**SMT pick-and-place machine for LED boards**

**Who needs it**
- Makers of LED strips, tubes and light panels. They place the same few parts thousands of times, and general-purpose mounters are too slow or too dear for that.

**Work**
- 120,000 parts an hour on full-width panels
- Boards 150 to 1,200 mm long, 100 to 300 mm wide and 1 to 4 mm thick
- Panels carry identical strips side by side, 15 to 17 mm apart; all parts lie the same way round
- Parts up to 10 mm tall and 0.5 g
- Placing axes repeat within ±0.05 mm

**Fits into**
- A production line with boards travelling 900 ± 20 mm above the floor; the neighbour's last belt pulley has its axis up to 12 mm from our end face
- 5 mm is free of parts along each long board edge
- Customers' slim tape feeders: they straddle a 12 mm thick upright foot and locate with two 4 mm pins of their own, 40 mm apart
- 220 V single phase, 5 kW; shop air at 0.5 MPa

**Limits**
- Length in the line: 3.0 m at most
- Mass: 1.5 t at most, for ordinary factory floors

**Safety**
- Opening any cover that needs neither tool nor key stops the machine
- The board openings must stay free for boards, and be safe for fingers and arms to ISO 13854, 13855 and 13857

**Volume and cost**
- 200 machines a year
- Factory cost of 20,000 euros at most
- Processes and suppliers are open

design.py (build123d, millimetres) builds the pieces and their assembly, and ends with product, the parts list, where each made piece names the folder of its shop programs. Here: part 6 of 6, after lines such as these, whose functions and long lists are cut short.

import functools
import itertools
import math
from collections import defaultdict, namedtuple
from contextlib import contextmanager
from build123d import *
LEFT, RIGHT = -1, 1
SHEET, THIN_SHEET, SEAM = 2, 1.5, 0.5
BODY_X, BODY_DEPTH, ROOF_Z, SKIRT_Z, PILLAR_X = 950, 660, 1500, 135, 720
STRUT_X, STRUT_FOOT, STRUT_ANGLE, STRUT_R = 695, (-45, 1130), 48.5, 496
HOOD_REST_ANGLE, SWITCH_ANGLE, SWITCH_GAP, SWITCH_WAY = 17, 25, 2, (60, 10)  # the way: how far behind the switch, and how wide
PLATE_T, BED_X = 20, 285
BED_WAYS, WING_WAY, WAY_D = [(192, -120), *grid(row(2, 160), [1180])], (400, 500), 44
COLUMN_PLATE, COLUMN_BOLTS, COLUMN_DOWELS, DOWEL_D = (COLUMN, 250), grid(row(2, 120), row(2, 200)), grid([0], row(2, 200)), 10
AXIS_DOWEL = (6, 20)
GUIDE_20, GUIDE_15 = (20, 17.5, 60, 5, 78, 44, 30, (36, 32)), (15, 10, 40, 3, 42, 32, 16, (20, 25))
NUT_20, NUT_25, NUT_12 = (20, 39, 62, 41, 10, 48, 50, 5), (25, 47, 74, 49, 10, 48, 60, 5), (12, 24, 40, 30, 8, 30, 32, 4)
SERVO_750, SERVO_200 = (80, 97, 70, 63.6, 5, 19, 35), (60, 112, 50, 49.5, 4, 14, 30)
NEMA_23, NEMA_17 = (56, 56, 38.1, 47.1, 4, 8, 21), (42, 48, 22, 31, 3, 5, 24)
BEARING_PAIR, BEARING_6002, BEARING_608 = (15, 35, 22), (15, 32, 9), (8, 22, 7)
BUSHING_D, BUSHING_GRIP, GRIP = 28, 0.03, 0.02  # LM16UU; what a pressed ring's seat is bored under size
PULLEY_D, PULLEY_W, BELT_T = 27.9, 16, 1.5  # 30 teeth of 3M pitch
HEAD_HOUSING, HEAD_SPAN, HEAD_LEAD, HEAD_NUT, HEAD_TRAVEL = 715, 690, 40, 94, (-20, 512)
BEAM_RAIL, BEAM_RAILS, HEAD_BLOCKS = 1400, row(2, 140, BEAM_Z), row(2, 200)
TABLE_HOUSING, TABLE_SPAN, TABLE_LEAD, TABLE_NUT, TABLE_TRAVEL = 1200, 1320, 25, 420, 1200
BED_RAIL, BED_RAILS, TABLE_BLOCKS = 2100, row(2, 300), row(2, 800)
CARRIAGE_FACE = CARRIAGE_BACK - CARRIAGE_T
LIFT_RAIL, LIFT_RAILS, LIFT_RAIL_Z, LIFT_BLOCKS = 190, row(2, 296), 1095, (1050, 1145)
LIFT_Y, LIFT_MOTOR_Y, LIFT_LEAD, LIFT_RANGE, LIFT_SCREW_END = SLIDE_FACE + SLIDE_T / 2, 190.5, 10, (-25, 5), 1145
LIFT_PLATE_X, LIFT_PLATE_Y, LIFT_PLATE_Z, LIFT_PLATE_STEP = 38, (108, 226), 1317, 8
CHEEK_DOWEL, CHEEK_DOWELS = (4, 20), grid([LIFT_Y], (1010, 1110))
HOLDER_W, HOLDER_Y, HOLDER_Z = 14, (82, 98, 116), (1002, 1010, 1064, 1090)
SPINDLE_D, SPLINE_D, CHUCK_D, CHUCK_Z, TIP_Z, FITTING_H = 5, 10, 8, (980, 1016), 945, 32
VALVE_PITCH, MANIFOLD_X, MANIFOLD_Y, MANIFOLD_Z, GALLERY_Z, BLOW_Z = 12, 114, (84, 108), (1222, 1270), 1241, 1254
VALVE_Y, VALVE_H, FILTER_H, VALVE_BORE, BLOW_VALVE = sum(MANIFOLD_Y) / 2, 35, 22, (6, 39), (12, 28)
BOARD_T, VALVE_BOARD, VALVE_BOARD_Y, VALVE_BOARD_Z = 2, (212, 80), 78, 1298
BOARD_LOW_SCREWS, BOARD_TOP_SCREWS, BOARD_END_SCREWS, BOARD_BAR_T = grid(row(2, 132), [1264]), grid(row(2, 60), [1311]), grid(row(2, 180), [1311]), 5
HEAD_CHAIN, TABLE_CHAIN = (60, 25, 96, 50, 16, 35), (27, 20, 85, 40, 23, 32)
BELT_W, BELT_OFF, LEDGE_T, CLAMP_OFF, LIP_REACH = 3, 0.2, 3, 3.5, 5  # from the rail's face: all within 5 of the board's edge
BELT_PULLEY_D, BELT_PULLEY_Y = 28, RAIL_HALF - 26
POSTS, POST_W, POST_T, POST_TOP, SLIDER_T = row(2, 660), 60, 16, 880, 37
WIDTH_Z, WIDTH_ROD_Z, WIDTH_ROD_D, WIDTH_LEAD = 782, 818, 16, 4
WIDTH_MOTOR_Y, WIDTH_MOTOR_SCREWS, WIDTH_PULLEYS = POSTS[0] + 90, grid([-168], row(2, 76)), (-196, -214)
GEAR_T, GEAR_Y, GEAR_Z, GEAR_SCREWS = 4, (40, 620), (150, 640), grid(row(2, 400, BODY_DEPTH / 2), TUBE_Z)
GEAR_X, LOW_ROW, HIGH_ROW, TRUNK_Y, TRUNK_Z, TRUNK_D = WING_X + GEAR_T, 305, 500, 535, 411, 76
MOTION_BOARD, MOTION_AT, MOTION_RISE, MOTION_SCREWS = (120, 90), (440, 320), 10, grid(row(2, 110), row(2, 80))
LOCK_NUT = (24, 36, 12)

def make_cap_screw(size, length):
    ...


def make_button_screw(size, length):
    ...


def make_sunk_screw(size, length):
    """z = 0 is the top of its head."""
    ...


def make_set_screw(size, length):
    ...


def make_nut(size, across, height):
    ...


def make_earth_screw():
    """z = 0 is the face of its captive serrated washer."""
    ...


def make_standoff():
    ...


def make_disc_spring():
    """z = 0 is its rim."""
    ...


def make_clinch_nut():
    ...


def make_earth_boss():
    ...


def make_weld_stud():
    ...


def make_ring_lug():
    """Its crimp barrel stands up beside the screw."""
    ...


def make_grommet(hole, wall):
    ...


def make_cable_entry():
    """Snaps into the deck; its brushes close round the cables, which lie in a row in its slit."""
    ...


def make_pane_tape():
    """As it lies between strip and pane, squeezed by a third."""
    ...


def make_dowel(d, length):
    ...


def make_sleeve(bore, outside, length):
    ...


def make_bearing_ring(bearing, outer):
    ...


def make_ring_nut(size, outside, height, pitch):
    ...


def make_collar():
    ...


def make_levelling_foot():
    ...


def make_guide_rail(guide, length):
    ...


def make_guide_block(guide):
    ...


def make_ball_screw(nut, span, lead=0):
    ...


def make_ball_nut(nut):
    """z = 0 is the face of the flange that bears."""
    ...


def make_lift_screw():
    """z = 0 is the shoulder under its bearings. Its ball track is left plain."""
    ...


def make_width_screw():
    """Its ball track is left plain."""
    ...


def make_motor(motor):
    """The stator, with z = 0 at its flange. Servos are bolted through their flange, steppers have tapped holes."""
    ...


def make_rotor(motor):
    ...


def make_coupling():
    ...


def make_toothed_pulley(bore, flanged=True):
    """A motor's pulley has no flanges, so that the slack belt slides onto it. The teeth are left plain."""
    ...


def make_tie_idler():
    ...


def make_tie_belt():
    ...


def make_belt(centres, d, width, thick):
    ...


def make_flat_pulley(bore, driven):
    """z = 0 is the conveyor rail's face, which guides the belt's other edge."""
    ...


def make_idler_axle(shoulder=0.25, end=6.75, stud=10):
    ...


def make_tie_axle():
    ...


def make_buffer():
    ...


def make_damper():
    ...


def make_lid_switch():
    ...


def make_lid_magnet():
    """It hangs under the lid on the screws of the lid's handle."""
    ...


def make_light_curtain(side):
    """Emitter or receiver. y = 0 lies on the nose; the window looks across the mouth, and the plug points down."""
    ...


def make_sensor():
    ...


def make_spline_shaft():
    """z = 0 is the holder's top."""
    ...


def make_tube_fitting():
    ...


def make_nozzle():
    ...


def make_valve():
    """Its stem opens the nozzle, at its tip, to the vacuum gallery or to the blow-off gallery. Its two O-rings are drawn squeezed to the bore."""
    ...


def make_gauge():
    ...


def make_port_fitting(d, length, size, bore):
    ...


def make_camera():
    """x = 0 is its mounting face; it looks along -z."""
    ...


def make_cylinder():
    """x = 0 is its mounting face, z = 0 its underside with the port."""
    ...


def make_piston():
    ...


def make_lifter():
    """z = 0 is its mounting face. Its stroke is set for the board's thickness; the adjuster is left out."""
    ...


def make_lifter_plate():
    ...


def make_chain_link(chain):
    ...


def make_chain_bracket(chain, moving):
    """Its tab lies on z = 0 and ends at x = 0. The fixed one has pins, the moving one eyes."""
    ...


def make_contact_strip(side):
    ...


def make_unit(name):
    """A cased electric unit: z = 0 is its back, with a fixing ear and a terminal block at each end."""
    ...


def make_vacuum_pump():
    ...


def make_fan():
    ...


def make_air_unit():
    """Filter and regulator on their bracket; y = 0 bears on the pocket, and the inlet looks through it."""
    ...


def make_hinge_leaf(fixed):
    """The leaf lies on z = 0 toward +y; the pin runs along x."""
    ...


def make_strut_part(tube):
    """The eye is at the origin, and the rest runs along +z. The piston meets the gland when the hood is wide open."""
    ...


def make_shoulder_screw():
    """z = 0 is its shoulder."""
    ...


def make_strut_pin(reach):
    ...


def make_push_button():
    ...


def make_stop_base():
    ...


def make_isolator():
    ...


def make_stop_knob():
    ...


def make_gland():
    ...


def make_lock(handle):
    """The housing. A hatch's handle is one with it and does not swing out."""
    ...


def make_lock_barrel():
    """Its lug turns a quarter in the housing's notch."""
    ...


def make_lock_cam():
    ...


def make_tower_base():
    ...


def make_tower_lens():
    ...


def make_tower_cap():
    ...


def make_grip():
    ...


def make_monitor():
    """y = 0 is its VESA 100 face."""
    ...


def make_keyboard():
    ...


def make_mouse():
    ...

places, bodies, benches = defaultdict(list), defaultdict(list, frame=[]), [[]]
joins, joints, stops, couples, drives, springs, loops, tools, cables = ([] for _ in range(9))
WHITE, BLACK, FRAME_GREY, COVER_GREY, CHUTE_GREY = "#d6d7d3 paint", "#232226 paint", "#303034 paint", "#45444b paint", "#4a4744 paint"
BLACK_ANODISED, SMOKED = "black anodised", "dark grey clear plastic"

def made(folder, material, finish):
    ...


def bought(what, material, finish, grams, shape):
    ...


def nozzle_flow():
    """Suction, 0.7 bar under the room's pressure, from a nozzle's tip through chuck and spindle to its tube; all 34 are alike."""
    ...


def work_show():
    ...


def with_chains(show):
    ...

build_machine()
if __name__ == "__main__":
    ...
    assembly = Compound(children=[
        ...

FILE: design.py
        *[at * make_sleeve(3.2, 6, MOTION_RISE) for at in places["Board spacer"]],  # Board spacer
        *[at * make_camera() for at in places["Camera"]],  # Camera
        *[at * make_cylinder() for at in places["Air cylinder"]],  # Air cylinder
        *[at * make_piston() for at in places["Air piston"]],  # Air piston
        *[at * make_lifter() for at in places["Guided cylinder"]],  # Guided cylinder
        *[at * make_lifter_plate() for at in places["Guided piston"]],  # Guided piston
        *[at * make_chain_link(HEAD_CHAIN) for at in places["Head chain link"]],  # Head chain link
        *[at * make_chain_bracket(HEAD_CHAIN, False) for at in places["Head chain anchor"]],  # Head chain anchor
        *[at * make_chain_bracket(HEAD_CHAIN, True) for at in places["Head chain end"]],  # Head chain end
        *[at * make_chain_link(TABLE_CHAIN) for at in places["Table chain link"]],  # Table chain link
        *[at * make_chain_bracket(TABLE_CHAIN, False) for at in places["Table chain anchor"]],  # Table chain anchor
        *[at * make_chain_bracket(TABLE_CHAIN, True) for at in places["Table chain end"]],  # Table chain end
        *[at * make_contact_strip(LEFT) for at in places["Left contact strip"]],  # Left contact strip
        *[at * make_contact_strip(RIGHT) for at in places["Right contact strip"]],  # Right contact strip
        *[at * make_unit("Servo drive 750 W") for at in places["Servo drive 750 W"]],  # Servo drive 750 W
        *[at * make_unit("Servo drive 200 W") for at in places["Servo drive 200 W"]],  # Servo drive 200 W
        *[at * make_unit("Power supply") for at in places["Power supply"]],  # Power supply
        *[at * make_unit("Stepper drive") for at in places["Stepper drive"]],  # Stepper drive
        *[at * make_unit("Safety relay") for at in places["Safety relay"]],  # Safety relay
        *[at * make_unit("Curtain relay") for at in places["Curtain relay"]],  # Curtain relay
        *[at * make_unit("Contactor") for at in places["Contactor"]],  # Contactor
        *[at * make_unit("Breaker") for at in places["Breaker"]],  # Breaker
        *[at * make_unit("Drive breakers") for at in places["Drive breakers"]],  # Drive breakers
        *[at * make_unit("Line filter") for at in places["Line filter"]],  # Line filter
        *[at * make_unit("Terminal strip") for at in places["Terminal strip"]],  # Terminal strip
        *[at * make_unit("Table junction box") for at in places["Table junction box"]],  # Table junction box
        *[at * make_unit("Air valve block") for at in places["Air valve block"]],  # Air valve block
        *[at * make_unit("Computer") for at in places["Computer"]],  # Computer
        *[at * make_vacuum_pump() for at in places["Vacuum pump"]],  # Vacuum pump
        *[at * make_fan() for at in places["Fan"]],  # Fan
        *[at * make_air_unit() for at in places["Air unit"]],  # Air unit
        *[at * make_hinge_leaf(True) for at in places["Hinge leaf"]],  # Hinge leaf
        *[at * make_hinge_leaf(False) for at in places["Hinge flap"]],  # Hinge flap
        *[at * make_shoulder_screw() for at in places["Shoulder screw"]],  # Shoulder screw
        *[at * make_collar() for at in places["Shaft collar"]],  # Shaft collar
        *[at * make_strut_part(True) for at in places["Strut tube"]],  # Strut tube
        *[at * make_strut_part(False) for at in places["Strut rod"]],  # Strut rod
        *[at * make_strut_pin(PILLAR_X - STRUT_X) for at in places["Strut pin"]],  # Strut pin
        *[at * make_push_button() for at in places["Push button"]],  # Push button
        *[at * make_stop_base() for at in places["Stop button"]],  # Stop button
        *[at * make_stop_knob() for at in places["Stop knob"]],  # Stop knob
        *[at * make_isolator() for at in places["Isolator"]],  # Isolator
        *[at * make_gland() for at in places["Cable gland"]],  # Cable gland
        *[at * make_ring_nut(22, 28, 4, 1) for at in places["Ring nut M22"]],  # Ring nut M22
        *[at * make_ring_nut(20, 27, 5, 1.5) for at in places["Ring nut M20"]],  # Ring nut M20
        *[at * make_ring_nut(19, 24, 4, 1) for at in places["Ring nut M19"]],  # Ring nut M19
        *[at * make_lock(False) for at in places["Door lock"]],  # Door lock
        *[at * make_lock_barrel() for at in places["Door lock barrel"]],  # Door lock barrel
        *[at * make_lock(True) for at in places["Hatch lock"]],  # Hatch lock
        *[at * make_lock_barrel() for at in places["Hatch lock barrel"]],  # Hatch lock barrel
        *[at * make_earth_boss() for at in places["Earth boss"]],  # Earth boss
        *[at * make_weld_stud() for at in places["Weld stud"]],  # Weld stud
        *[at * make_ring_lug() for at in places["Ring lug"]],  # Ring lug
        *[at * make_earth_screw() for at in places["Earth screw"]],  # Earth screw
        *[at * make_grommet(WAY_D, PLATE_T) for at in places["Bed grommet"]],  # Bed grommet
        *[at * make_grommet(TRUNK_D, GEAR_T) for at in places["Trunk grommet"]],  # Trunk grommet
        *[at * make_grommet(SWITCH_WAY[1], SHEET) for at in places["Switch grommet"]],  # Switch grommet
        *[at * make_pane_tape() for at in places["Pane tape"]],  # Pane tape
        *[at * make_cable_entry() for at in places["Cable entry"]],  # Cable entry
        *[at * make_disc_spring() for at in places["Disc spring"]],  # Disc spring
        *[at * make_lock_cam() for at in places["Lock cam"]],  # Lock cam
        *[at * make_tower_base() for at in places["Tower base"]],  # Tower base
        *[at * make_tower_lens() for at in places["Green lamp"]],  # Green lamp
        *[at * make_tower_lens() for at in places["Amber lamp"]],  # Amber lamp
        *[at * make_tower_lens() for at in places["Red lamp"]],  # Red lamp
        *[at * make_tower_cap() for at in places["Tower cap"]],  # Tower cap
        *[at * make_grip() for at in places["Lid grip"]],  # Lid grip
        *[at * make_monitor() for at in places["Monitor"]],  # Monitor
        *[at * make_keyboard() for at in places["Keyboard"]],  # Keyboard
        *[at * make_mouse() for at in places["Mouse"]],  # Mouse
        *[at * make_bearing_ring(BEARING_6002, True) for at in places["Bearing 6002 outer ring"]],  # Bearing 6002 outer ring
        *[at * make_bearing_ring(BEARING_6002, False) for at in places["Bearing 6002 inner ring"]],  # Bearing 6002 inner ring
        *[at * make_bearing_ring(BEARING_608, True) for at in places["Bearing 608 outer ring"]],  # Bearing 608 outer ring
        *[at * make_bearing_ring(BEARING_608, False) for at in places["Bearing 608 inner ring"]],  # Bearing 608 inner ring
        *[at * make_nut(*LOCK_NUT) for at in places["Lock nut M24"]],  # Lock nut M24
        *[at * make_clinch_nut() for at in places["Clinch nut M4"]],  # Clinch nut M4
        *[at * make_dowel(DOWEL_D, 30) for at in places["Dowel"]],  # Dowel
        *[at * make_dowel(*AXIS_DOWEL) for at in places["Axis dowel"]],  # Axis dowel
        *[at * make_dowel(*CHEEK_DOWEL) for at in places["Cheek dowel"]],  # Cheek dowel
        *[at * make_nut(4, 7, 3.2) for at in places["Nut M4"]],  # Nut M4
        *[at * make_nut(4, 7, 5) for at in places["Lock nut M4"]],  # Lock nut M4
        *[at * make_nut(6, 10, 5.2) for at in places["Nut M6"]],  # Nut M6
        *[at * make_sleeve(8.4, 24, 2) for at in places["Wide washer M8"]],  # Wide washer M8
        *[at * make_sunk_screw(3, 10) for at in places["Countersunk screw M3x10"]],  # Countersunk screw M3x10
        *[at * make_sunk_screw(4, 16) for at in places["Countersunk screw M4x16"]],  # Countersunk screw M4x16
        *[at * make_button_screw(3, 6) for at in places["Button screw M3x6"]],  # Button screw M3x6
        *[at * make_button_screw(3, 8) for at in places["Button screw M3x8"]],  # Button screw M3x8
        *[at * make_button_screw(4, 8) for at in places["Button screw M4x8"]],  # Button screw M4x8
        *[at * make_button_screw(4, 10) for at in places["Button screw M4x10"]],  # Button screw M4x10
        *[at * make_button_screw(4, 16) for at in places["Button screw M4x16"]],  # Button screw M4x16
        *[at * make_button_screw(4, 20) for at in places["Button screw M4x20"]],  # Button screw M4x20
        *[at * make_button_screw(5, 10) for at in places["Button screw M5x10"]],  # Button screw M5x10
        *[at * make_button_screw(5, 20) for at in places["Button screw M5x20"]],  # Button screw M5x20
        *[at * make_button_screw(5, 25) for at in places["Button screw M5x25"]],  # Button screw M5x25
        *[at * make_button_screw(6, 30) for at in places["Button screw M6x30"]],  # Button screw M6x30
        *[at * make_cap_screw(3, 8) for at in places["Cap screw M3x8"]],  # Cap screw M3x8
        *[at * make_cap_screw(3, 10) for at in places["Cap screw M3x10"]],  # Cap screw M3x10
        *[at * make_cap_screw(3, 12) for at in places["Cap screw M3x12"]],  # Cap screw M3x12
        *[at * make_cap_screw(3, 16) for at in places["Cap screw M3x16"]],  # Cap screw M3x16
        *[at * make_cap_screw(3, 30) for at in places["Cap screw M3x30"]],  # Cap screw M3x30
        *[at * make_cap_screw(3, 40) for at in places["Cap screw M3x40"]],  # Cap screw M3x40
        *[at * make_cap_screw(4, 8) for at in places["Cap screw M4x8"]],  # Cap screw M4x8
        *[at * make_cap_screw(4, 10) for at in places["Cap screw M4x10"]],  # Cap screw M4x10
        *[at * make_cap_screw(4, 12) for at in places["Cap screw M4x12"]],  # Cap screw M4x12
        *[at * make_cap_screw(4, 16) for at in places["Cap screw M4x16"]],  # Cap screw M4x16
        *[at * make_cap_screw(4, 18) for at in places["Cap screw M4x18"]],  # Cap screw M4x18
        *[at * make_cap_screw(4, 20) for at in places["Cap screw M4x20"]],  # Cap screw M4x20
        *[at * make_cap_screw(4, 30) for at in places["Cap screw M4x30"]],  # Cap screw M4x30
        *[at * make_cap_screw(4, 40) for at in places["Cap screw M4x40"]],  # Cap screw M4x40
        *[at * make_cap_screw(4, 70) for at in places["Cap screw M4x70"]],  # Cap screw M4x70
        *[at * make_cap_screw(5, 10) for at in places["Cap screw M5x10"]],  # Cap screw M5x10
        *[at * make_cap_screw(5, 12) for at in places["Cap screw M5x12"]],  # Cap screw M5x12
        *[at * make_cap_screw(5, 16) for at in places["Cap screw M5x16"]],  # Cap screw M5x16
        *[at * make_cap_screw(5, 18) for at in places["Cap screw M5x18"]],  # Cap screw M5x18
        *[at * make_cap_screw(5, 20) for at in places["Cap screw M5x20"]],  # Cap screw M5x20
        *[at * make_cap_screw(5, 25) for at in places["Cap screw M5x25"]],  # Cap screw M5x25
        *[at * make_cap_screw(5, 30) for at in places["Cap screw M5x30"]],  # Cap screw M5x30
        *[at * make_cap_screw(5, 35) for at in places["Cap screw M5x35"]],  # Cap screw M5x35
        *[at * make_cap_screw(5, 40) for at in places["Cap screw M5x40"]],  # Cap screw M5x40
        *[at * make_cap_screw(6, 16) for at in places["Cap screw M6x16"]],  # Cap screw M6x16
        *[at * make_cap_screw(6, 25) for at in places["Cap screw M6x25"]],  # Cap screw M6x25
        *[at * make_cap_screw(6, 75) for at in places["Cap screw M6x75"]],  # Cap screw M6x75
        *[at * make_cap_screw(8, 12) for at in places["Cap screw M8x12"]],  # Cap screw M8x12
        *[at * make_cap_screw(8, 16) for at in places["Cap screw M8x16"]],  # Cap screw M8x16
        *[at * make_cap_screw(8, 100) for at in places["Cap screw M8x100"]],  # Cap screw M8x100
        *[at * make_cap_screw(12, 35) for at in places["Cap screw M12x35"]],  # Cap screw M12x35
        *[at * make_set_screw(3, 3) for at in places["Set screw M3x3"]],  # Set screw M3x3
        *[at * make_set_screw(3, 4) for at in places["Set screw M3x4"]],  # Set screw M3x4
        *[at * make_set_screw(4, 6) for at in places["Set screw M4x6"]],  # Set screw M4x6
        *[at * make_set_screw(4, 8) for at in places["Set screw M4x8"]],  # Set screw M4x8
        *[at * make_set_screw(5, 6) for at in places["Set screw M5x6"]],  # Set screw M5x6
        *[at * make_set_screw(5, 12) for at in places["Set screw M5x12"]],  # Set screw M5x12
        *[at * make_set_screw(6, 6) for at in places["Set screw M6x6"]],  # Set screw M6x6
        *[at * make_set_screw(10, 8) for at in places["Set screw M10x8"]],  # Set screw M10x8
    ])

    product = {
        "name": "Twin-head LED pick-and-place machine",
        "yearly": 200,
        "pieces": {
            "Long tube": made("long_tube", "mild steel S235", FRAME_GREY),
            "Cross tube": made("cross_tube", "mild steel S235", FRAME_GREY),
            "Frame post": made("frame_post", "mild steel S235", FRAME_GREY),
            "Wing tube": made("wing_tube", "mild steel S235", FRAME_GREY),
            "End tube": made("end_tube", "mild steel S235", FRAME_GREY),
            "Foot block": made("foot_block", "mild steel S235", BLACK),
            "Bed": made("bed", "mild steel S235", FRAME_GREY),
            "Wing plate": made("wing_plate", "mild steel S235", FRAME_GREY),
            "Bed pad": made("bed_pad", "mild steel S235", FRAME_GREY),
            "Beam pad": made("beam_pad", "mild steel S235", FRAME_GREY),
            "Front pan": made("front_pan", "mild steel S235", FRAME_GREY),
            "Rear pan": made("rear_pan", "mild steel S235", FRAME_GREY),
            "Column": made("column", "mild steel S235", FRAME_GREY),
            "Column plate": made("column_plate", "mild steel S235", FRAME_GREY),
            "Beam foot": made("beam_foot", "mild steel S235", FRAME_GREY),
            "Beam": made("beam", "mild steel S235", FRAME_GREY),
            "Beam cap": made("beam_cap", "mild steel S235", FRAME_GREY),
            "Column pad": made("column_pad", "mild steel S235", FRAME_GREY),
            "Housing pad": made("housing_pad", "mild steel S235", FRAME_GREY),
            "Block pad": made("block_pad", "mild steel S235", FRAME_GREY),
            "Motor housing": made("motor_housing", "aluminium 6061-T6", BLACK_ANODISED),
            "Bearing retainer": made("bearing_retainer", "mild steel S235", "zinc steel"),
            "End block": made("end_block", "aluminium 6061-T6", "aluminium"),
            "Head nut bracket": made("head_nut_bracket", "aluminium 6061-T6", BLACK_ANODISED),
            "Table nut bracket": made("table_nut_bracket", "aluminium 6061-T6", BLACK_ANODISED),
            "Head striker": made("head_striker", "aluminium 6061-T6", BLACK_ANODISED),
            "Table striker": made("table_striker", "aluminium 6061-T6", BLACK_ANODISED),
            "Carriage": made("carriage", "aluminium 6061-T6", BLACK_ANODISED),
            "Bumper": made("bumper", "aluminium 6061-T6", BLACK_ANODISED),
            "Slide": made("slide", "aluminium 6061-T6", BLACK_ANODISED),
            "Lift nut block": made("lift_nut_block", "aluminium 6061-T6", BLACK_ANODISED),
            "Lift plate": made("lift_plate", "aluminium 6061-T6", BLACK_ANODISED),
            "Lift retainer": made("lift_retainer", "stainless steel 304", "stainless steel"),
            "Cheek": made("cheek", "aluminium 6061-T6", BLACK_ANODISED),
            "Holder rod": made("holder_rod", "stainless steel 303", "stainless steel"),
            "Nozzle guard": made("nozzle_guard", "stainless steel 304", "stainless steel"),
            "Nozzle holder": made("nozzle_holder", "aluminium 6061-T6", BLACK_ANODISED),
            "Nozzle chuck": made("nozzle_chuck", "stainless steel 303", "stainless steel"),
            "Nozzle spring": made("nozzle_spring", "stainless steel 304", "stainless steel"),
            "Manifold": made("manifold", "aluminium 6061-T6", "aluminium"),
            "Valve board": made("valve_board", "FR4", "green plastic"),
            "Board bar": made("board_bar", "aluminium 6061-T6", "aluminium"),
            "Head cover": made("head_cover", "steel DC01", COVER_GREY),
            "Chain mast": made("chain_mast", "mild steel S235", BLACK),
            "Table": made("table", "aluminium 6061-T6", BLACK_ANODISED),
            "Chain plate": made("chain_plate", "mild steel S235", "zinc steel"),
            "Rail post": made("rail_post", "aluminium 6061-T6", BLACK_ANODISED),
            "Rail slider": made("rail_slider", "aluminium 6061-T6", BLACK_ANODISED),
            "Width rod": made("width_rod", "hardened shaft steel", "chrome"),
            "Width motor bracket": made("width_motor_bracket", "mild steel S235", "zinc steel"),
            "Tie bracket": made("tie_bracket", "mild steel S235", "zinc steel"),
            "Support bar": made("support_bar", "aluminium 6061-T6", BLACK_ANODISED),
            "Support blade": made("support_blade", "steel DC01", BLACK),
            "Left conveyor rail": made("left_conveyor_rail", "aluminium 6061-T6", BLACK_ANODISED),
            "Right conveyor rail": made("right_conveyor_rail", "aluminium 6061-T6", BLACK_ANODISED),
            "Belt ledge": made("belt_ledge", "aluminium 6061-T6", "aluminium"),
            "Rail lip": made("rail_lip", "stainless steel 304", "stainless steel"),
            "Clamp bar": made("clamp_bar", "stainless steel 304", "stainless steel"),
            "Stop pin": made("stop_pin", "stainless steel 303", "stainless steel"),
            "Shelf leg": made("shelf_leg", "mild steel S235", FRAME_GREY),
            "Feeder shelf": made("feeder_shelf", "aluminium 6061-T6", "aluminium"),
            "Feeder back": made("feeder_back", "aluminium 6061-T6", "aluminium"),
            "Feeder seat": made("feeder_seat", "aluminium 6061-T6", "aluminium"),
            "Waste box": made("waste_box", "steel DC01", WHITE),
            "Waste chute": made("waste_chute", "steel DC01", CHUTE_GREY),
            "Tape guide": made("tape_guide", "steel DC01", WHITE),
            "Waste trough": made("waste_trough", "steel DC01", WHITE),
            "Front left side": made("front_left_side", "steel DC01", WHITE),
            "Front right side": made("front_right_side", "steel DC01", WHITE),
            "Rear left side": made("rear_left_side", "steel DC01", WHITE),
            "Rear right side": made("rear_right_side", "steel DC01", WHITE),
            "Front end panel": made("front_end_panel", "steel DC01", WHITE),
            "Rear end panel": made("rear_end_panel", "steel DC01", WHITE),
            "Inlet pocket": made("inlet_pocket", "steel DC01", WHITE),
            "Nose": made("nose", "steel DC01", WHITE),
            "Front top": made("front_top", "stainless steel 304", "stainless steel"),
            "Rear top": made("rear_top", "stainless steel 304", "stainless steel"),
            "Top bar": made("top_bar", "stainless steel 304", "stainless steel"),
            "Lid ledge": made("lid_ledge", "stainless steel 304", "stainless steel"),
            "Skirt guide": made("skirt_guide", "stainless steel 304", "stainless steel"),
            "Lid": made("lid", "acrylic", SMOKED),
            "Switch pad": made("switch_pad", "stainless steel 304", "stainless steel"),
            "Lower panel": made("lower_panel", "steel DC01", WHITE),
            "Left pillar side": made("left_pillar_side", "steel DC01", WHITE),
            "Right pillar side": made("right_pillar_side", "steel DC01", WHITE),
            "Left pillar skirt": made("left_pillar_skirt", "steel DC01", WHITE),
            "Right pillar skirt": made("right_pillar_skirt", "steel DC01", WHITE),
            "Left pillar back": made("left_pillar_back", "steel DC01", WHITE),
            "Right pillar back": made("right_pillar_back", "steel DC01", WHITE),
            "Left back panel": made("left_back_panel", "steel DC01", BLACK),
            "Right back panel": made("right_back_panel", "steel DC01", BLACK),
            "Outer back panel": made("outer_back_panel", "steel DC01", BLACK),
            "Back ledge": made("back_ledge", "mild steel S235", BLACK),
            "Left gear plate": made("left_gear_plate", "mild steel S235", "zinc steel"),
            "Right gear plate": made("right_gear_plate", "mild steel S235", "zinc steel"),
            "Pillar wall": made("pillar_wall", "steel DC01", WHITE),
            "Pillar floor": made("pillar_floor", "steel DC01", WHITE),
            "Pillar deck": made("pillar_deck", "steel DC01", WHITE),
            "Wall plate": made("wall_plate", "mild steel S235", WHITE),
            "Bulkhead": made("bulkhead", "mild steel S235", WHITE),
            "Pillar door": made("pillar_door", "steel DC01", WHITE),
            "Door ledge": made("door_ledge", "mild steel S235", WHITE),
            "Button pocket": made("button_pocket", "steel DC01", BLACK),
            "Button plate": made("button_plate", "stainless steel 304", "stainless steel"),
            "Keeper": made("keeper", "mild steel S235", WHITE),
            "Hatch": made("hatch", "steel DC01", WHITE),
            "Roof": made("roof", "steel DC01", BLACK),
            "Hood": made("hood", "steel DC01", BLACK),
            "Hood rib": made("hood_rib", "mild steel S235", BLACK),
            "Window": made("window", "acrylic", SMOKED),
            "Window bar": made("window_bar", "mild steel S235", BLACK),
            "Window strip": made("window_strip", "mild steel S235", BLACK),
            "Handle bar": made("handle_bar", "aluminium 6063-T6", "aluminium"),
            "Handle post": made("handle_post", "aluminium 6061-T6", "aluminium"),
            "Pivot block": made("pivot_block", "aluminium 6061-T6", "aluminium"),
            "Pivot pin": made("pivot_pin", "structural steel S355", WHITE),
            "Thrust washer": made("thrust_washer", "acetal (POM)", "black plastic"),
            "Pivot cap": made("pivot_cap", "stainless steel 304", "stainless steel"),
            "Monitor arm": made("monitor_arm", "mild steel S235", WHITE),
            "Tray": made("tray", "steel DC01", WHITE),
            "Monitor post": made("monitor_post", "mild steel S235", WHITE),
            "Monitor plate": made("monitor_plate", "mild steel S235", WHITE),
            "Motion board": made("motion_board", "FR4", "green plastic"),
            "Fan bracket": made("fan_bracket", "mild steel S235", "zinc steel"),
            "Levelling foot": bought("levelling foot 100 mm, M24", "steel", BLACK, 1400, make_levelling_foot()),
            "Bed rail": bought("HGR20 linear guide, 2100 long, with two HGH20CA blocks", "steel", "steel", 4640, make_guide_rail(GUIDE_20, BED_RAIL)),
            "Bed block": bought("HGR20 linear guide, 2100 long, with two HGH20CA blocks", "steel", "steel", 300, make_guide_block(GUIDE_20)),
            "Beam rail": bought("HGR20 linear guide, 1400 long, with four HGH20CA blocks", "steel", "steel", 3090, make_guide_rail(GUIDE_20, BEAM_RAIL)),
            "Beam block": bought("HGR20 linear guide, 1400 long, with four HGH20CA blocks", "steel", "steel", 300, make_guide_block(GUIDE_20)),
            "Lift rail": bought("MGN15 linear guide, 190 long, with two MGN15C blocks", "steel", "steel", 200, make_guide_rail(GUIDE_15, LIFT_RAIL)),
            "Lift block": bought("MGN15 linear guide, 190 long, with two MGN15C blocks", "steel", "steel", 59, make_guide_block(GUIDE_15)),
            "Table screw": bought("ground ball screw 25 x 25 with nut and machined ends", "steel", "steel", 4900, make_ball_screw(NUT_25, TABLE_SPAN)),
            "Table nut": bought("ground ball screw 25 x 25 with nut and machined ends", "steel", "steel", 600, make_ball_nut(NUT_25)),
            "Head screw": bought("ground ball screw 20 x 40 with nut and machined ends", "steel", "chrome", 1600, make_ball_screw(NUT_20, HEAD_SPAN, HEAD_LEAD)),
            "Head nut": bought("ground ball screw 20 x 40 with nut and machined ends", "steel", "steel", 400, make_ball_nut(NUT_20)),
            "Lift screw": bought("ground ball screw 12 x 10 with nut and machined end", "steel", "steel", 150, make_lift_screw()),
            "Lift nut": bought("ground ball screw 12 x 10 with nut and machined end", "steel", "steel", 110, make_ball_nut(NUT_12)),
            "Width screw": bought("rolled ball screw 12 x 4 with nut and machined ends", "steel", "steel", 370, make_width_screw()),
            "Width nut": bought("rolled ball screw 12 x 4 with nut and machined ends", "steel", "steel", 110, make_ball_nut(NUT_12)),
            "Bearing pair outer ring": bought("sealed angular contact bearing pair 7202 DB, 15 x 35 x 22", "steel", "steel", 60, make_bearing_ring(BEARING_PAIR, True)),
            "Bearing pair inner ring": bought("sealed angular contact bearing pair 7202 DB, 15 x 35 x 22", "steel", "steel", 35, make_bearing_ring(BEARING_PAIR, False)),
            "Bearing nut M15": bought("bearing lock nut M15 x 1", "steel", "steel", 18, make_ring_nut(15, 25, 8, 1)),
            "Bearing nut M8": bought("bearing lock nut M8 x 1", "steel", "steel", 4, make_ring_nut(8, 12.4, 6, 1)),
            "Coupling": bought("disc coupling 40 x 44 with clamp hubs, bores 12 and 19", "aluminium", "aluminium", 130, make_coupling()),
            "Axis servo": bought("AC servo motor 220 V 750 W, 2.39 N m, 3000 rpm, 23-bit encoder", "steel", BLACK, 1800, make_motor(SERVO_750)),
            "Axis servo rotor": bought("AC servo motor 220 V 750 W, 2.39 N m, 3000 rpm, 23-bit encoder", "steel", "steel", 600, make_rotor(SERVO_750)),
            "Lift servo": bought("AC servo motor 220 V 200 W, 0.64 N m, 3000 rpm, 23-bit encoder, 24 V holding brake", "steel", BLACK, 1050, make_motor(SERVO_200)),
            "Lift servo rotor": bought("AC servo motor 220 V 200 W, 0.64 N m, 3000 rpm, 23-bit encoder, 24 V holding brake", "steel", "steel", 250, make_rotor(SERVO_200)),
            "Width stepper": bought("stepper motor NEMA 23, 24 V 2.8 A, 1.2 N m", "steel", BLACK, 550, make_motor(NEMA_23)),
            "Width stepper rotor": bought("stepper motor NEMA 23, 24 V 2.8 A, 1.2 N m", "steel", "steel", 170, make_rotor(NEMA_23)),
            "Belt stepper": bought("stepper motor NEMA 17, 24 V 2 A, 0.55 N m", "steel", BLACK, 290, make_motor(NEMA_17)),
            "Belt stepper rotor": bought("stepper motor NEMA 17, 24 V 2 A, 0.55 N m", "steel", "steel", 80, make_rotor(NEMA_17)),
            "Toothed pulley 8": bought("timing pulley HTD 3M, 30 teeth, bore 8", "aluminium", "aluminium", 26, make_toothed_pulley(8)),
            "Plain pulley 8": bought("timing pulley HTD 3M, 30 teeth, no flanges, bore 8", "aluminium", "aluminium", 23, make_toothed_pulley(8, False)),
            "Plain pulley 14": bought("timing pulley HTD 3M, 30 teeth, no flanges, bore 14", "aluminium", "aluminium", 19, make_toothed_pulley(14, False)),
            "Tie axle": bought("timing belt idler HTD 3M, 30 teeth, with ball bearing and M6 stud", "steel", "steel", 15, make_tie_axle()),
            "Tie idler": bought("timing belt idler HTD 3M, 30 teeth, with ball bearing and M6 stud", "aluminium", "aluminium", 26, make_tie_idler()),
            "Lift belt": bought("timing belt HTD 225-3M-10", "rubber", "black rubber", 6, make_belt(LIFT_MOTOR_Y - LIFT_Y, PULLEY_D, 10, BELT_T)),
            "Width belt": bought("timing belt HTD 270-3M-10", "rubber", "black rubber", 7, make_belt(WIDTH_MOTOR_Y - POSTS[0], PULLEY_D, 10, BELT_T)),
            "Tie belt": bought("timing belt HTD 1422-3M-10", "rubber", "black rubber", 35, make_tie_belt()),
            "Conveyor belt": bought("elastic antistatic flat belt 3 x 1, endless, 2830 long before its 1% stretch", "rubber", "#b8a030 rubber", 11, make_belt(2 * BELT_PULLEY_Y, BELT_PULLEY_D, BELT_W, 1)),
            "Belt pulley": bought("flat belt pulley 28, bore 5", "aluminium", BLACK_ANODISED, 13, make_flat_pulley(5, True)),
            "Idler axle": bought("flat belt idler 28 with ball bearing and M6 stud", "steel", "steel", 8, make_idler_axle()),
            "Idler wheel": bought("flat belt idler 28 with ball bearing and M6 stud", "steel", BLACK_ANODISED, 14, make_flat_pulley(10.1, False)),
            "Ball bushing": bought("linear ball bushing LM16UU", "steel", "steel", 70, make_sleeve(WIDTH_ROD_D + 0.04, BUSHING_D, SLIDER_T)),
            "Buffer": bought("polyurethane buffer 16 x 15 with M5 stud", "rubber", "black rubber", 6, make_buffer()),
            "Damper": bought("elastomer profile damper 28 x 26, 30 J in 12 mm, with M6 stud", "TPU", "black rubber", 16, make_damper()),
            "Clash sensor": bought("photoelectric sensor 24 V, flat, end sensing, NPN, background suppression at 105 mm", "PBT-GF30", "black plastic", 15, make_sensor()),
            "Lid switch": bought("two-channel coded magnetic safety switch 24 V, 8 mm, with plug", "PBT-GF30", "black plastic", 45, make_lid_switch()),
            "Lid magnet": bought("coded magnet for a safety switch", "PBT-GF30", "black plastic", 70, make_lid_magnet()),
            "Light curtain emitter": bought("safety light curtain emitter 24 V 2 W, type 4, field 100, resolution 14, with M8 plug", "aluminium", BLACK_ANODISED, 50, make_light_curtain(LEFT)),
            "Light curtain receiver": bought("safety light curtain receiver 24 V 2 W, type 4, field 100, resolution 14, two outputs, 8 ms, with M8 plug", "aluminium", BLACK_ANODISED, 50, make_light_curtain(RIGHT)),
            "Standoff": bought("hexagon standoff M3 x 30, male and female", "brass", "steel", 10, make_standoff()),
            "Proximity sensor": bought("inductive proximity sensor 24 V, flat, NPN, 6 mm on any metal", "PBT-GF30", "black plastic", 15, make_sensor()),

            "Board sensor": bought("photoelectric sensor 24 V, flat, end sensing, NPN, background suppression at 55 mm", "PBT-GF30", "black plastic", 15, make_sensor()),
            "Hood switch": bought("two-channel inductive safety switch 24 V, end sensing, 4 mm", "PBT-GF30", "black plastic", 20, make_sensor()),
            "Spline nut": bought("hollow ball spline 5 mm with long nut and M4 ends", "steel", "steel", 8, make_sleeve(SPINDLE_D + 0.04, SPLINE_D, HOLDER_Z[3] - HOLDER_Z[2])),
            "Spline shaft": bought("hollow ball spline 5 mm with long nut and M4 ends", "steel", "chrome", 11, make_spline_shaft()),
            "Tube fitting": bought("push-in fitting for 4 mm tube, M4 female", "brass", "chrome", 10, make_tube_fitting()),
            "Nozzle": bought("LED vacuum nozzle with ceramic tip, M5", "steel", "blackened steel", 6, make_nozzle()),
            "Vacuum valve": bought("cartridge solenoid valve 3/2, 24 V 1 W, with O-rings and a 1 to 5 V vacuum sensor", "steel", "black plastic", 14, make_valve()),
            "Blow-off valve": bought("in-line solenoid air valve 3/2, 24 V 1 W, with throttle, M5 and 6 mm push-in socket", "brass", "black plastic", 20, make_port_fitting(*BLOW_VALVE, 5, 2.5)),
            "Vacuum gauge": bought("square vacuum gauge 27 x 27, M5", "PC", "#c8c8c4 plastic", 18, make_gauge()),
            "Vacuum filter": bought("vacuum filter M5 with 4 mm push-in socket", "PC", "white plastic", 4, make_port_fitting(10, FILTER_H, 5, 2.5)),
            "Hose fitting": bought("push-in fitting for 10 mm tube, M10", "brass", "chrome", 18, make_port_fitting(17, 22, 10, 7)),
            "Manifold spacer": bought("spacer 8 x 4.3 x 36", "aluminium", "aluminium", 3.5, make_sleeve(4.3, 8, CARRIAGE_FACE - MANIFOLD_Y[1])),
            "Short spacer": bought("nylon spacer 6 x 3.2 x 6", "PA6", "white plastic", 0.2, make_sleeve(3.2, 6, MANIFOLD_Y[0] - VALVE_BOARD_Y)),
            "Long spacer": bought("nylon spacer 6 x 3.2 x 25", "PA6", "white plastic", 0.7, make_sleeve(3.2, 6, LIFT_PLATE_Y[0] - BOARD_BAR_T - VALVE_BOARD_Y)),
            "Board spacer": bought("nylon spacer 6 x 3.2 x 10", "PA6", "white plastic", 0.3, make_sleeve(3.2, 6, MOTION_RISE)),
            "Camera": bought("USB camera 5 V 3 W with lens and ring light", "aluminium", BLACK_ANODISED, 160, make_camera()),
            "Air cylinder": bought("single-acting air cylinder, bore 16, stroke 10", "aluminium", "aluminium", 90, make_cylinder()),
            "Air piston": bought("single-acting air cylinder, bore 16, stroke 10", "aluminium", "steel", 15, make_piston()),
            "Guided cylinder": bought("guided single-acting air cylinder, bore 16, stroke 10, with stroke adjuster", "aluminium", "aluminium", 200, make_lifter()),
            "Guided piston": bought("guided single-acting air cylinder, bore 16, stroke 10, with stroke adjuster", "steel", "steel", 170, make_lifter_plate()),
            "Head chain link": bought("drag chain 19 x 54, pitch 50, with end brackets", "PA6", "black plastic", 24, make_chain_link(HEAD_CHAIN)),
            "Head chain anchor": bought("drag chain 19 x 54, pitch 50, with end brackets", "PA6", "black plastic", 24, make_chain_bracket(HEAD_CHAIN, False)),
            "Head chain end": bought("drag chain 19 x 54, pitch 50, with end brackets", "PA6", "black plastic", 24, make_chain_bracket(HEAD_CHAIN, True)),
            "Table chain link": bought("drag chain 14 x 21, pitch 40, R 75, with end brackets", "PA6", "black plastic", 8, make_chain_link(TABLE_CHAIN)),
            "Table chain anchor": bought("drag chain 14 x 21, pitch 40, R 75, with end brackets", "PA6", "black plastic", 7, make_chain_bracket(TABLE_CHAIN, False)),
            "Table chain end": bought("drag chain 14 x 21, pitch 40, R 75, with end brackets", "PA6", "black plastic", 7, make_chain_bracket(TABLE_CHAIN, True)),
            "Left contact strip": bought("feeder contact strip 24 V 8 A, left", "PBT-GF30", "black plastic", 200, make_contact_strip(LEFT)),
            "Right contact strip": bought("feeder contact strip 24 V 8 A, right", "PBT-GF30", "black plastic", 200, make_contact_strip(RIGHT)),
            "Servo drive 750 W": bought("servo drive 220 V 750 W, 12 A peak, with quick stop, dynamic brake and safe torque off", "PC-ABS", "grey plastic", 1600, make_unit("Servo drive 750 W")),
            "Servo drive 200 W": bought("servo drive 220 V 200 W, 5 A peak, with quick stop, safe torque off and brake output", "PC-ABS", "grey plastic", 850, make_unit("Servo drive 200 W")),
            "Power supply": bought("power supply 220 V to 24 V 30 A, fused", "aluminium", "aluminium", 1700, make_unit("Power supply")),
            "Stepper drive": bought("stepper drive 24 V 4.2 A", "PC-ABS", "black plastic", 280, make_unit("Stepper drive")),
            "Safety relay": bought("two-channel safety relay 24 V with instant and 0.3 s delayed contacts", "PC-ABS", "yellow plastic", 320, make_unit("Safety relay")),
            "Curtain relay": bought("two-channel safety relay 24 V for two light curtains, with instant (15 ms) and 0.1 s delayed contacts", "PC-ABS", "yellow plastic", 320, make_unit("Curtain relay")),
            "Contactor": bought("contactor 220 V 32 A with 24 V coil", "PC-ABS", "grey plastic", 420, make_unit("Contactor")),
            "Breaker": bought("two-pole circuit breaker 220 V 25 A", "PC-ABS", "white plastic", 240, make_unit("Breaker")),
            "Drive breakers": bought("three two-pole circuit breakers 220 V on a busbar: 10 A, 6 A, 10 A", "PC-ABS", "white plastic", 360, make_unit("Drive breakers")),
            "Line filter": bought("line filter 220 V 30 A", "steel", "aluminium", 700, make_unit("Line filter")),
            "Terminal strip": bought("terminal strip 32 A with fuse terminals", "PC-ABS", "grey plastic", 400, make_unit("Terminal strip")),
            "Table junction box": bought("junction box 24 V with plug sockets", "PC-ABS", "grey plastic", 250, make_unit("Table junction box")),
            "Air valve block": bought("block of three solenoid air valves 3/2, 24 V 2 W", "aluminium", "aluminium", 380, make_unit("Air valve block")),
            "Computer": bought("industrial PC 220 V 250 W with CAN and USB ports", "steel", BLACK, 6500, make_unit("Computer")),
            "Vacuum pump": bought("oil-free vacuum pump 220 V 550 W, 200 l/min, with thermal cut-out", "aluminium", "aluminium", 11000, make_vacuum_pump()),
            "Fan": bought("fan 120 x 25, 24 V 4 W", "PBT-GF30", "black plastic", 180, make_fan()),
            "Air unit": bought("air filter and regulator, 0.5 MPa, with three outlets, on its bracket", "aluminium", BLACK, 450, make_air_unit()),
            "Hinge leaf": bought("butt hinge 50 x 50", "zinc", BLACK, 40, make_hinge_leaf(True)),
            "Hinge flap": bought("butt hinge 50 x 50", "zinc", BLACK, 30, make_hinge_leaf(False)),
            "Shoulder screw": bought("shoulder screw 8 x 19, M6", "steel", "steel", 14, make_shoulder_screw()),
            "Shaft collar": bought("shaft collar 16 x 28 x 12", "steel", "steel", 38, make_collar()),
            "Strut tube": bought("gas spring 125 N, 515 long, stroke 195, with its pin", "steel", BLACK, 190, make_strut_part(True)),
            "Strut rod": bought("gas spring 125 N, 515 long, stroke 195, with its pin", "steel", "chrome", 70, make_strut_part(False)),
            "Strut pin": bought("gas spring 125 N, 515 long, stroke 195, with its pin", "steel", "steel", 28, make_strut_pin(PILLAR_X - STRUT_X)),
            "Push button": bought("push button 22 mm, 24 V 3 A", "stainless steel", "chrome", 35, make_push_button()),
            "Stop button": bought("emergency stop button 22 mm, two break contacts, 24 V 3 A", "PA6", "yellow plastic", 55, make_stop_base()),
            "Stop knob": bought("emergency stop button 22 mm, two break contacts, 24 V 3 A", "PA6", "red plastic", 15, make_stop_knob()),
            "Isolator": bought("main switch, two poles, 220 V 32 A", "PA6", "red plastic", 160, make_isolator()),
            "Cable gland": bought("cable gland M20 with clamp", "PA6", "black plastic", 12, make_gland()),
            "Ring nut M22": bought("ring nut M22 x 1", "brass", "steel", 7, make_ring_nut(22, 28, 4, 1)),
            "Ring nut M20": bought("ring nut M20 x 1.5", "brass", "steel", 9, make_ring_nut(20, 27, 5, 1.5)),
            "Ring nut M19": bought("ring nut M19 x 1", "brass", "steel", 5, make_ring_nut(19, 24, 4, 1)),
            "Door lock": bought("cam lock 19 mm", "zinc", "chrome", 22, make_lock(False)),
            "Door lock barrel": bought("cam lock 19 mm", "zinc", "chrome", 15, make_lock_barrel()),
            "Hatch lock": bought("cam lock 19 mm with flush handle", "zinc", "chrome", 95, make_lock(True)),
            "Hatch lock barrel": bought("cam lock 19 mm with flush handle", "zinc", "chrome", 15, make_lock_barrel()),
            "Earth boss": bought("flanged weld boss 10 x 12 with M5 thread", "steel", "steel", 7, make_earth_boss()),
            "Weld stud": bought("flanged weld stud ISO 13918 PT M4 x 20", "steel", "steel", 2, make_weld_stud()),
            "Ring lug": bought("angled ring lug M5 for 4 mm2", "copper", "zinc steel", 2, make_ring_lug()),
            "Earth screw": bought("cap screw M5x10 with captive serrated lock washer", "steel", "zinc steel", 3, make_earth_screw()),
            "Bed grommet": bought("grommet for a 44 mm hole in 20 mm plate", "rubber", "black rubber", 9, make_grommet(WAY_D, PLATE_T)),
            "Trunk grommet": bought("grommet for a 76 mm hole in 4 mm plate", "rubber", "black rubber", 7, make_grommet(TRUNK_D, GEAR_T)),
            "Switch grommet": bought("grommet for a 10 mm hole in 2 mm sheet", "rubber", "black rubber", 0.7, make_grommet(SWITCH_WAY[1], SHEET)),
            "Pane tape": bought("self-adhesive foam tape 6 x 1.3", "foam", "black rubber", 1, make_pane_tape()),
            "Cable entry": bought("snap-in brush cable entry for a 26 x 210 cut-out", "PA6", "black plastic", 40, make_cable_entry()),
            "Disc spring": bought("disc spring DIN 2093 C 40, 40 x 20.4 x 1, 2.3 high when free", "spring steel", "blackened steel", 7, make_disc_spring()),
            "Wide washer M8": bought("wide washer ISO 7093 M8, 8.4 x 24 x 2", "steel", "zinc steel", 6, make_sleeve(8.4, 24, 2)),
            "Lock cam": bought("lock cam 45 mm", "steel", "zinc steel", 22, make_lock_cam()),
            "Tower base": bought("signal tower 24 V 5 W, three lamps, on a folding foot", "PC", "#e4e4e0 plastic", 220, make_tower_base()),
            "Green lamp": bought("signal tower 24 V 5 W, three lamps, on a folding foot", "PC", "#3fa34d plastic", 45, make_tower_lens()),
            "Amber lamp": bought("signal tower 24 V 5 W, three lamps, on a folding foot", "PC", "#e0a020 plastic", 45, make_tower_lens()),
            "Red lamp": bought("signal tower 24 V 5 W, three lamps, on a folding foot", "PC", "#b02028 plastic", 45, make_tower_lens()),
            "Tower cap": bought("signal tower 24 V 5 W, three lamps, on a folding foot", "PC", "#e4e4e0 plastic", 15, make_tower_cap()),
            "Lid grip": bought("bow handle, 96 between its M5 threads", "PA6", "black plastic", 30, make_grip()),
            "Monitor": bought("20 inch monitor 12 V 25 W, VESA 100", "ABS", "#101012 plastic", 2600, make_monitor()),
            "Keyboard": bought("cordless keyboard", "ABS", "black plastic", 480, make_keyboard()),
            "Mouse": bought("cordless mouse", "ABS", "black plastic", 80, make_mouse()),
            "Bearing 6002 outer ring": {"bought": "BEARING 6002"},
            "Bearing 6002 inner ring": {"bought": "BEARING 6002"},
            "Bearing 608 outer ring": {"bought": "BEARING 608"},
            "Bearing 608 inner ring": {"bought": "BEARING 608"},
            "Lock nut M24": {"bought": "ISO4035 M24", "finish": "blackened steel"},
            "Clinch nut M4": {"bought": "CLINCH M4"},
            "Dowel": {"bought": "ISO2338 10x30"},
            "Axis dowel": {"bought": "ISO2338 6x20"},
            "Cheek dowel": {"bought": "ISO2338 4x20"},
            "Nut M4": {"bought": "ISO4032 M4"},
            "Lock nut M4": {"bought": "ISO10511 M4"},
            "Nut M6": {"bought": "ISO4032 M6"},
            "Countersunk screw M3x10": {"bought": "ISO10642 M3x10"},
            "Countersunk screw M4x16": {"bought": "ISO10642 M4x16"},
            "Button screw M3x6": {"bought": "ISO7380 M3x6"},
            "Button screw M3x8": {"bought": "ISO7380 M3x8"},
            "Button screw M4x8": {"bought": "ISO7380 M4x8"},
            "Button screw M4x10": {"bought": "ISO7380 M4x10"},
            "Button screw M4x16": {"bought": "ISO7380 M4x16"},
            "Button screw M4x20": {"bought": "ISO7380 M4x20"},
            "Button screw M5x10": {"bought": "ISO7380 M5x10"},
            "Button screw M5x20": {"bought": "ISO7380 M5x20"},
            "Button screw M5x25": {"bought": "ISO7380 M5x25"},
            "Button screw M6x30": {"bought": "ISO7380 M6x30"},
            "Cap screw M3x8": {"bought": "ISO4762 M3x8"},
            "Cap screw M3x10": {"bought": "ISO4762 M3x10"},
            "Cap screw M3x12": {"bought": "ISO4762 M3x12"},
            "Cap screw M3x16": {"bought": "ISO4762 M3x16"},
            "Cap screw M3x30": {"bought": "ISO4762 M3x30"},
            "Cap screw M3x40": {"bought": "ISO4762 M3x40"},
            "Cap screw M4x8": {"bought": "ISO4762 M4x8"},
            "Cap screw M4x10": {"bought": "ISO4762 M4x10"},
            "Cap screw M4x12": {"bought": "ISO4762 M4x12"},
            "Cap screw M4x16": {"bought": "ISO4762 M4x16"},
            "Cap screw M4x18": {"bought": "ISO4762 M4x18"},
            "Cap screw M4x20": {"bought": "ISO4762 M4x20"},
            "Cap screw M4x30": {"bought": "ISO4762 M4x30"},
            "Cap screw M4x40": {"bought": "ISO4762 M4x40"},
            "Cap screw M4x70": {"bought": "ISO4762 M4x70"},
            "Cap screw M5x10": {"bought": "ISO4762 M5x10"},
            "Cap screw M5x12": {"bought": "ISO4762 M5x12"},
            "Cap screw M5x16": {"bought": "ISO4762 M5x16"},
            "Cap screw M5x18": {"bought": "ISO4762 M5x18"},
            "Cap screw M5x20": {"bought": "ISO4762 M5x20"},
            "Cap screw M5x25": {"bought": "ISO4762 M5x25"},
            "Cap screw M5x30": {"bought": "ISO4762 M5x30"},
            "Cap screw M5x35": {"bought": "ISO4762 M5x35"},
            "Cap screw M5x40": {"bought": "ISO4762 M5x40"},
            "Cap screw M6x16": {"bought": "ISO4762 M6x16"},
            "Cap screw M6x25": {"bought": "ISO4762 M6x25"},
            "Cap screw M6x75": {"bought": "ISO4762 M6x75"},
            "Cap screw M8x12": {"bought": "ISO4762 M8x12"},
            "Cap screw M8x16": {"bought": "ISO4762 M8x16"},
            "Cap screw M8x100": {"bought": "ISO4762 M8x100"},
            "Cap screw M12x35": {"bought": "ISO4762 M12x35"},
            "Set screw M3x3": {"bought": "ISO4026 M3x3"},
            "Set screw M3x4": {"bought": "ISO4026 M3x4"},
            "Set screw M4x6": {"bought": "ISO4026 M4x6"},
            "Set screw M4x8": {"bought": "ISO4026 M4x8"},
            "Set screw M5x6": {"bought": "ISO4026 M5x6"},
            "Set screw M5x12": {"bought": "ISO4026 M5x12"},
            "Set screw M6x6": {"bought": "ISO4026 M6x6"},
            "Set screw M10x8": {"bought": "ISO4026 M10x8"},
        },
        "bodies": dict(bodies),
        "joins": joins,
        "joints": joints,
        "stops": stops,
        "loops": loops,
        "couples": couples,
        "springs": springs,
        "drives": drives,
        "tools": tools,
        # Supply rails
        #   220 V 50 Hz, 23 A: gland, isolator, 25 A breaker, line filter, right terminal strip (4 mm2); from there the contactor (15 A) and, through
        #       fuse terminals of 4, 6 and 6 A, the computer (1.5 A), the vacuum pump (3 A) and the 24 V supply (3.5 A).
        #   220 V switched, 15 A: contactor to the drive breakers of both plates (4 mm2). Each 750 W drive (4 A) has a 10 A breaker of its own,
        #       each 200 W drive (1.5 A) one of 6 A, and a 1.5 mm2 lead; the left plate has one breaker spare.
        #   Earth: the supply's green-yellow core goes from the gland to the PE boss beside it, and on to the right terminal strip (4 mm2). From the
        #       strips it goes to the bosses of gear plates, base, pillars, hatches, conveyor housings, roof and hood;
        #       servos, drives, supply, filter, computer and pump are earthed by a core of their own leads.
        #   24 V, 30 A: power supply to the fuse terminals of the left strip and on to the right one; they feed stepper drives, motion boards,
        #       valve boards, sensors, valves, fans, feeder strips (24 V and CAN), tower, light curtains and both safety relays.
        #   5 V, 3 A: the computer's USB ports, for the five cameras. 12 V, 2.5 A: the computer, for the monitor.
        #   Air, 0.5 MPa: the regulator's three outlets, to the table's valve block and to each head's blow-off valve.
        # Loads
        #   Head servos and table servo, 12 A peak: a 750 W drive each, by an orange 1.5 mm2 lead and a grey encoder lead.
        #   Lift servos, 5 A peak, and their brakes: a 200 W drive each with its brake output, by the same pair through the head's chain.
        #   Belt steppers, 2 A, and width stepper, 2.8 A: three stepper drives, left terminal strip, multicore in the table's chain, junction box.
        #   Clamp, support and stop valves, three board sensors, the width's home and limit sensors: the same multicore and junction box.
        #   Vacuum valves with their sensors, blow-off valve, lift sensor: the head's valve board, on a 24 V and CAN lead from its motion board.
        #       A head moves along the beam only while its lift sensor says that the nozzles are up.
        #   Limit and home sensors, push buttons, tower lamps, fans: the terminal strips, and from there the motion boards' input plugs.
        #   Clash sensor: through the left head's chain to the terminal strips, and from there to the inward limit input of both head drives.
        #   Motion boards: CAN from the computer; step, direction and enable to each drive on their plate, alarm and in-position back from it.
        #       Any alarm stops all axes. The right board has two ports spare.
        # Stop circuit
        #   Both stop buttons, the hood switch and the three lid switches lie in two channels on the safety relay. Its instant contacts give all drives
        #   a quick stop: at peak torque a head stands after 0.05 s and 42 mm, the table after 16 mm. 0.3 s later its delayed contacts drop the contactor,
        #   open the servo drives' safe torque off and the stepper drives' enable, and so set the lift brakes; the computer stays on.
        #   A drive that trips or loses its supply shorts its motor through its dynamic brake. Hatches and pillar doors need a key.
        #   A light curtain spans each board mouth, with both outputs on the curtain relay. While either is broken, the relay's instant contacts give the
        #   table's drive a quick stop and open the width drive's enable; 0.1 s later its delayed contacts, in series with the safety relay's, open both
        #   channels of the table drive's safe torque off and the 24 V of the clamp and support valves. Nothing mutes a curtain: a board passes only while
        #   the table stands, and belts and board stop run on. The relay closes again when both fields are clear; its signal contact goes to the right
        #   motion board's last input, so that the program waits.
        "cables": cables,
        "order": benches[0],
        "show": with_chains(work_show()),
        "spec": {"grams": 1300000, "volts": 220, "watts": 5000, "flows": [nozzle_flow()]},
    }
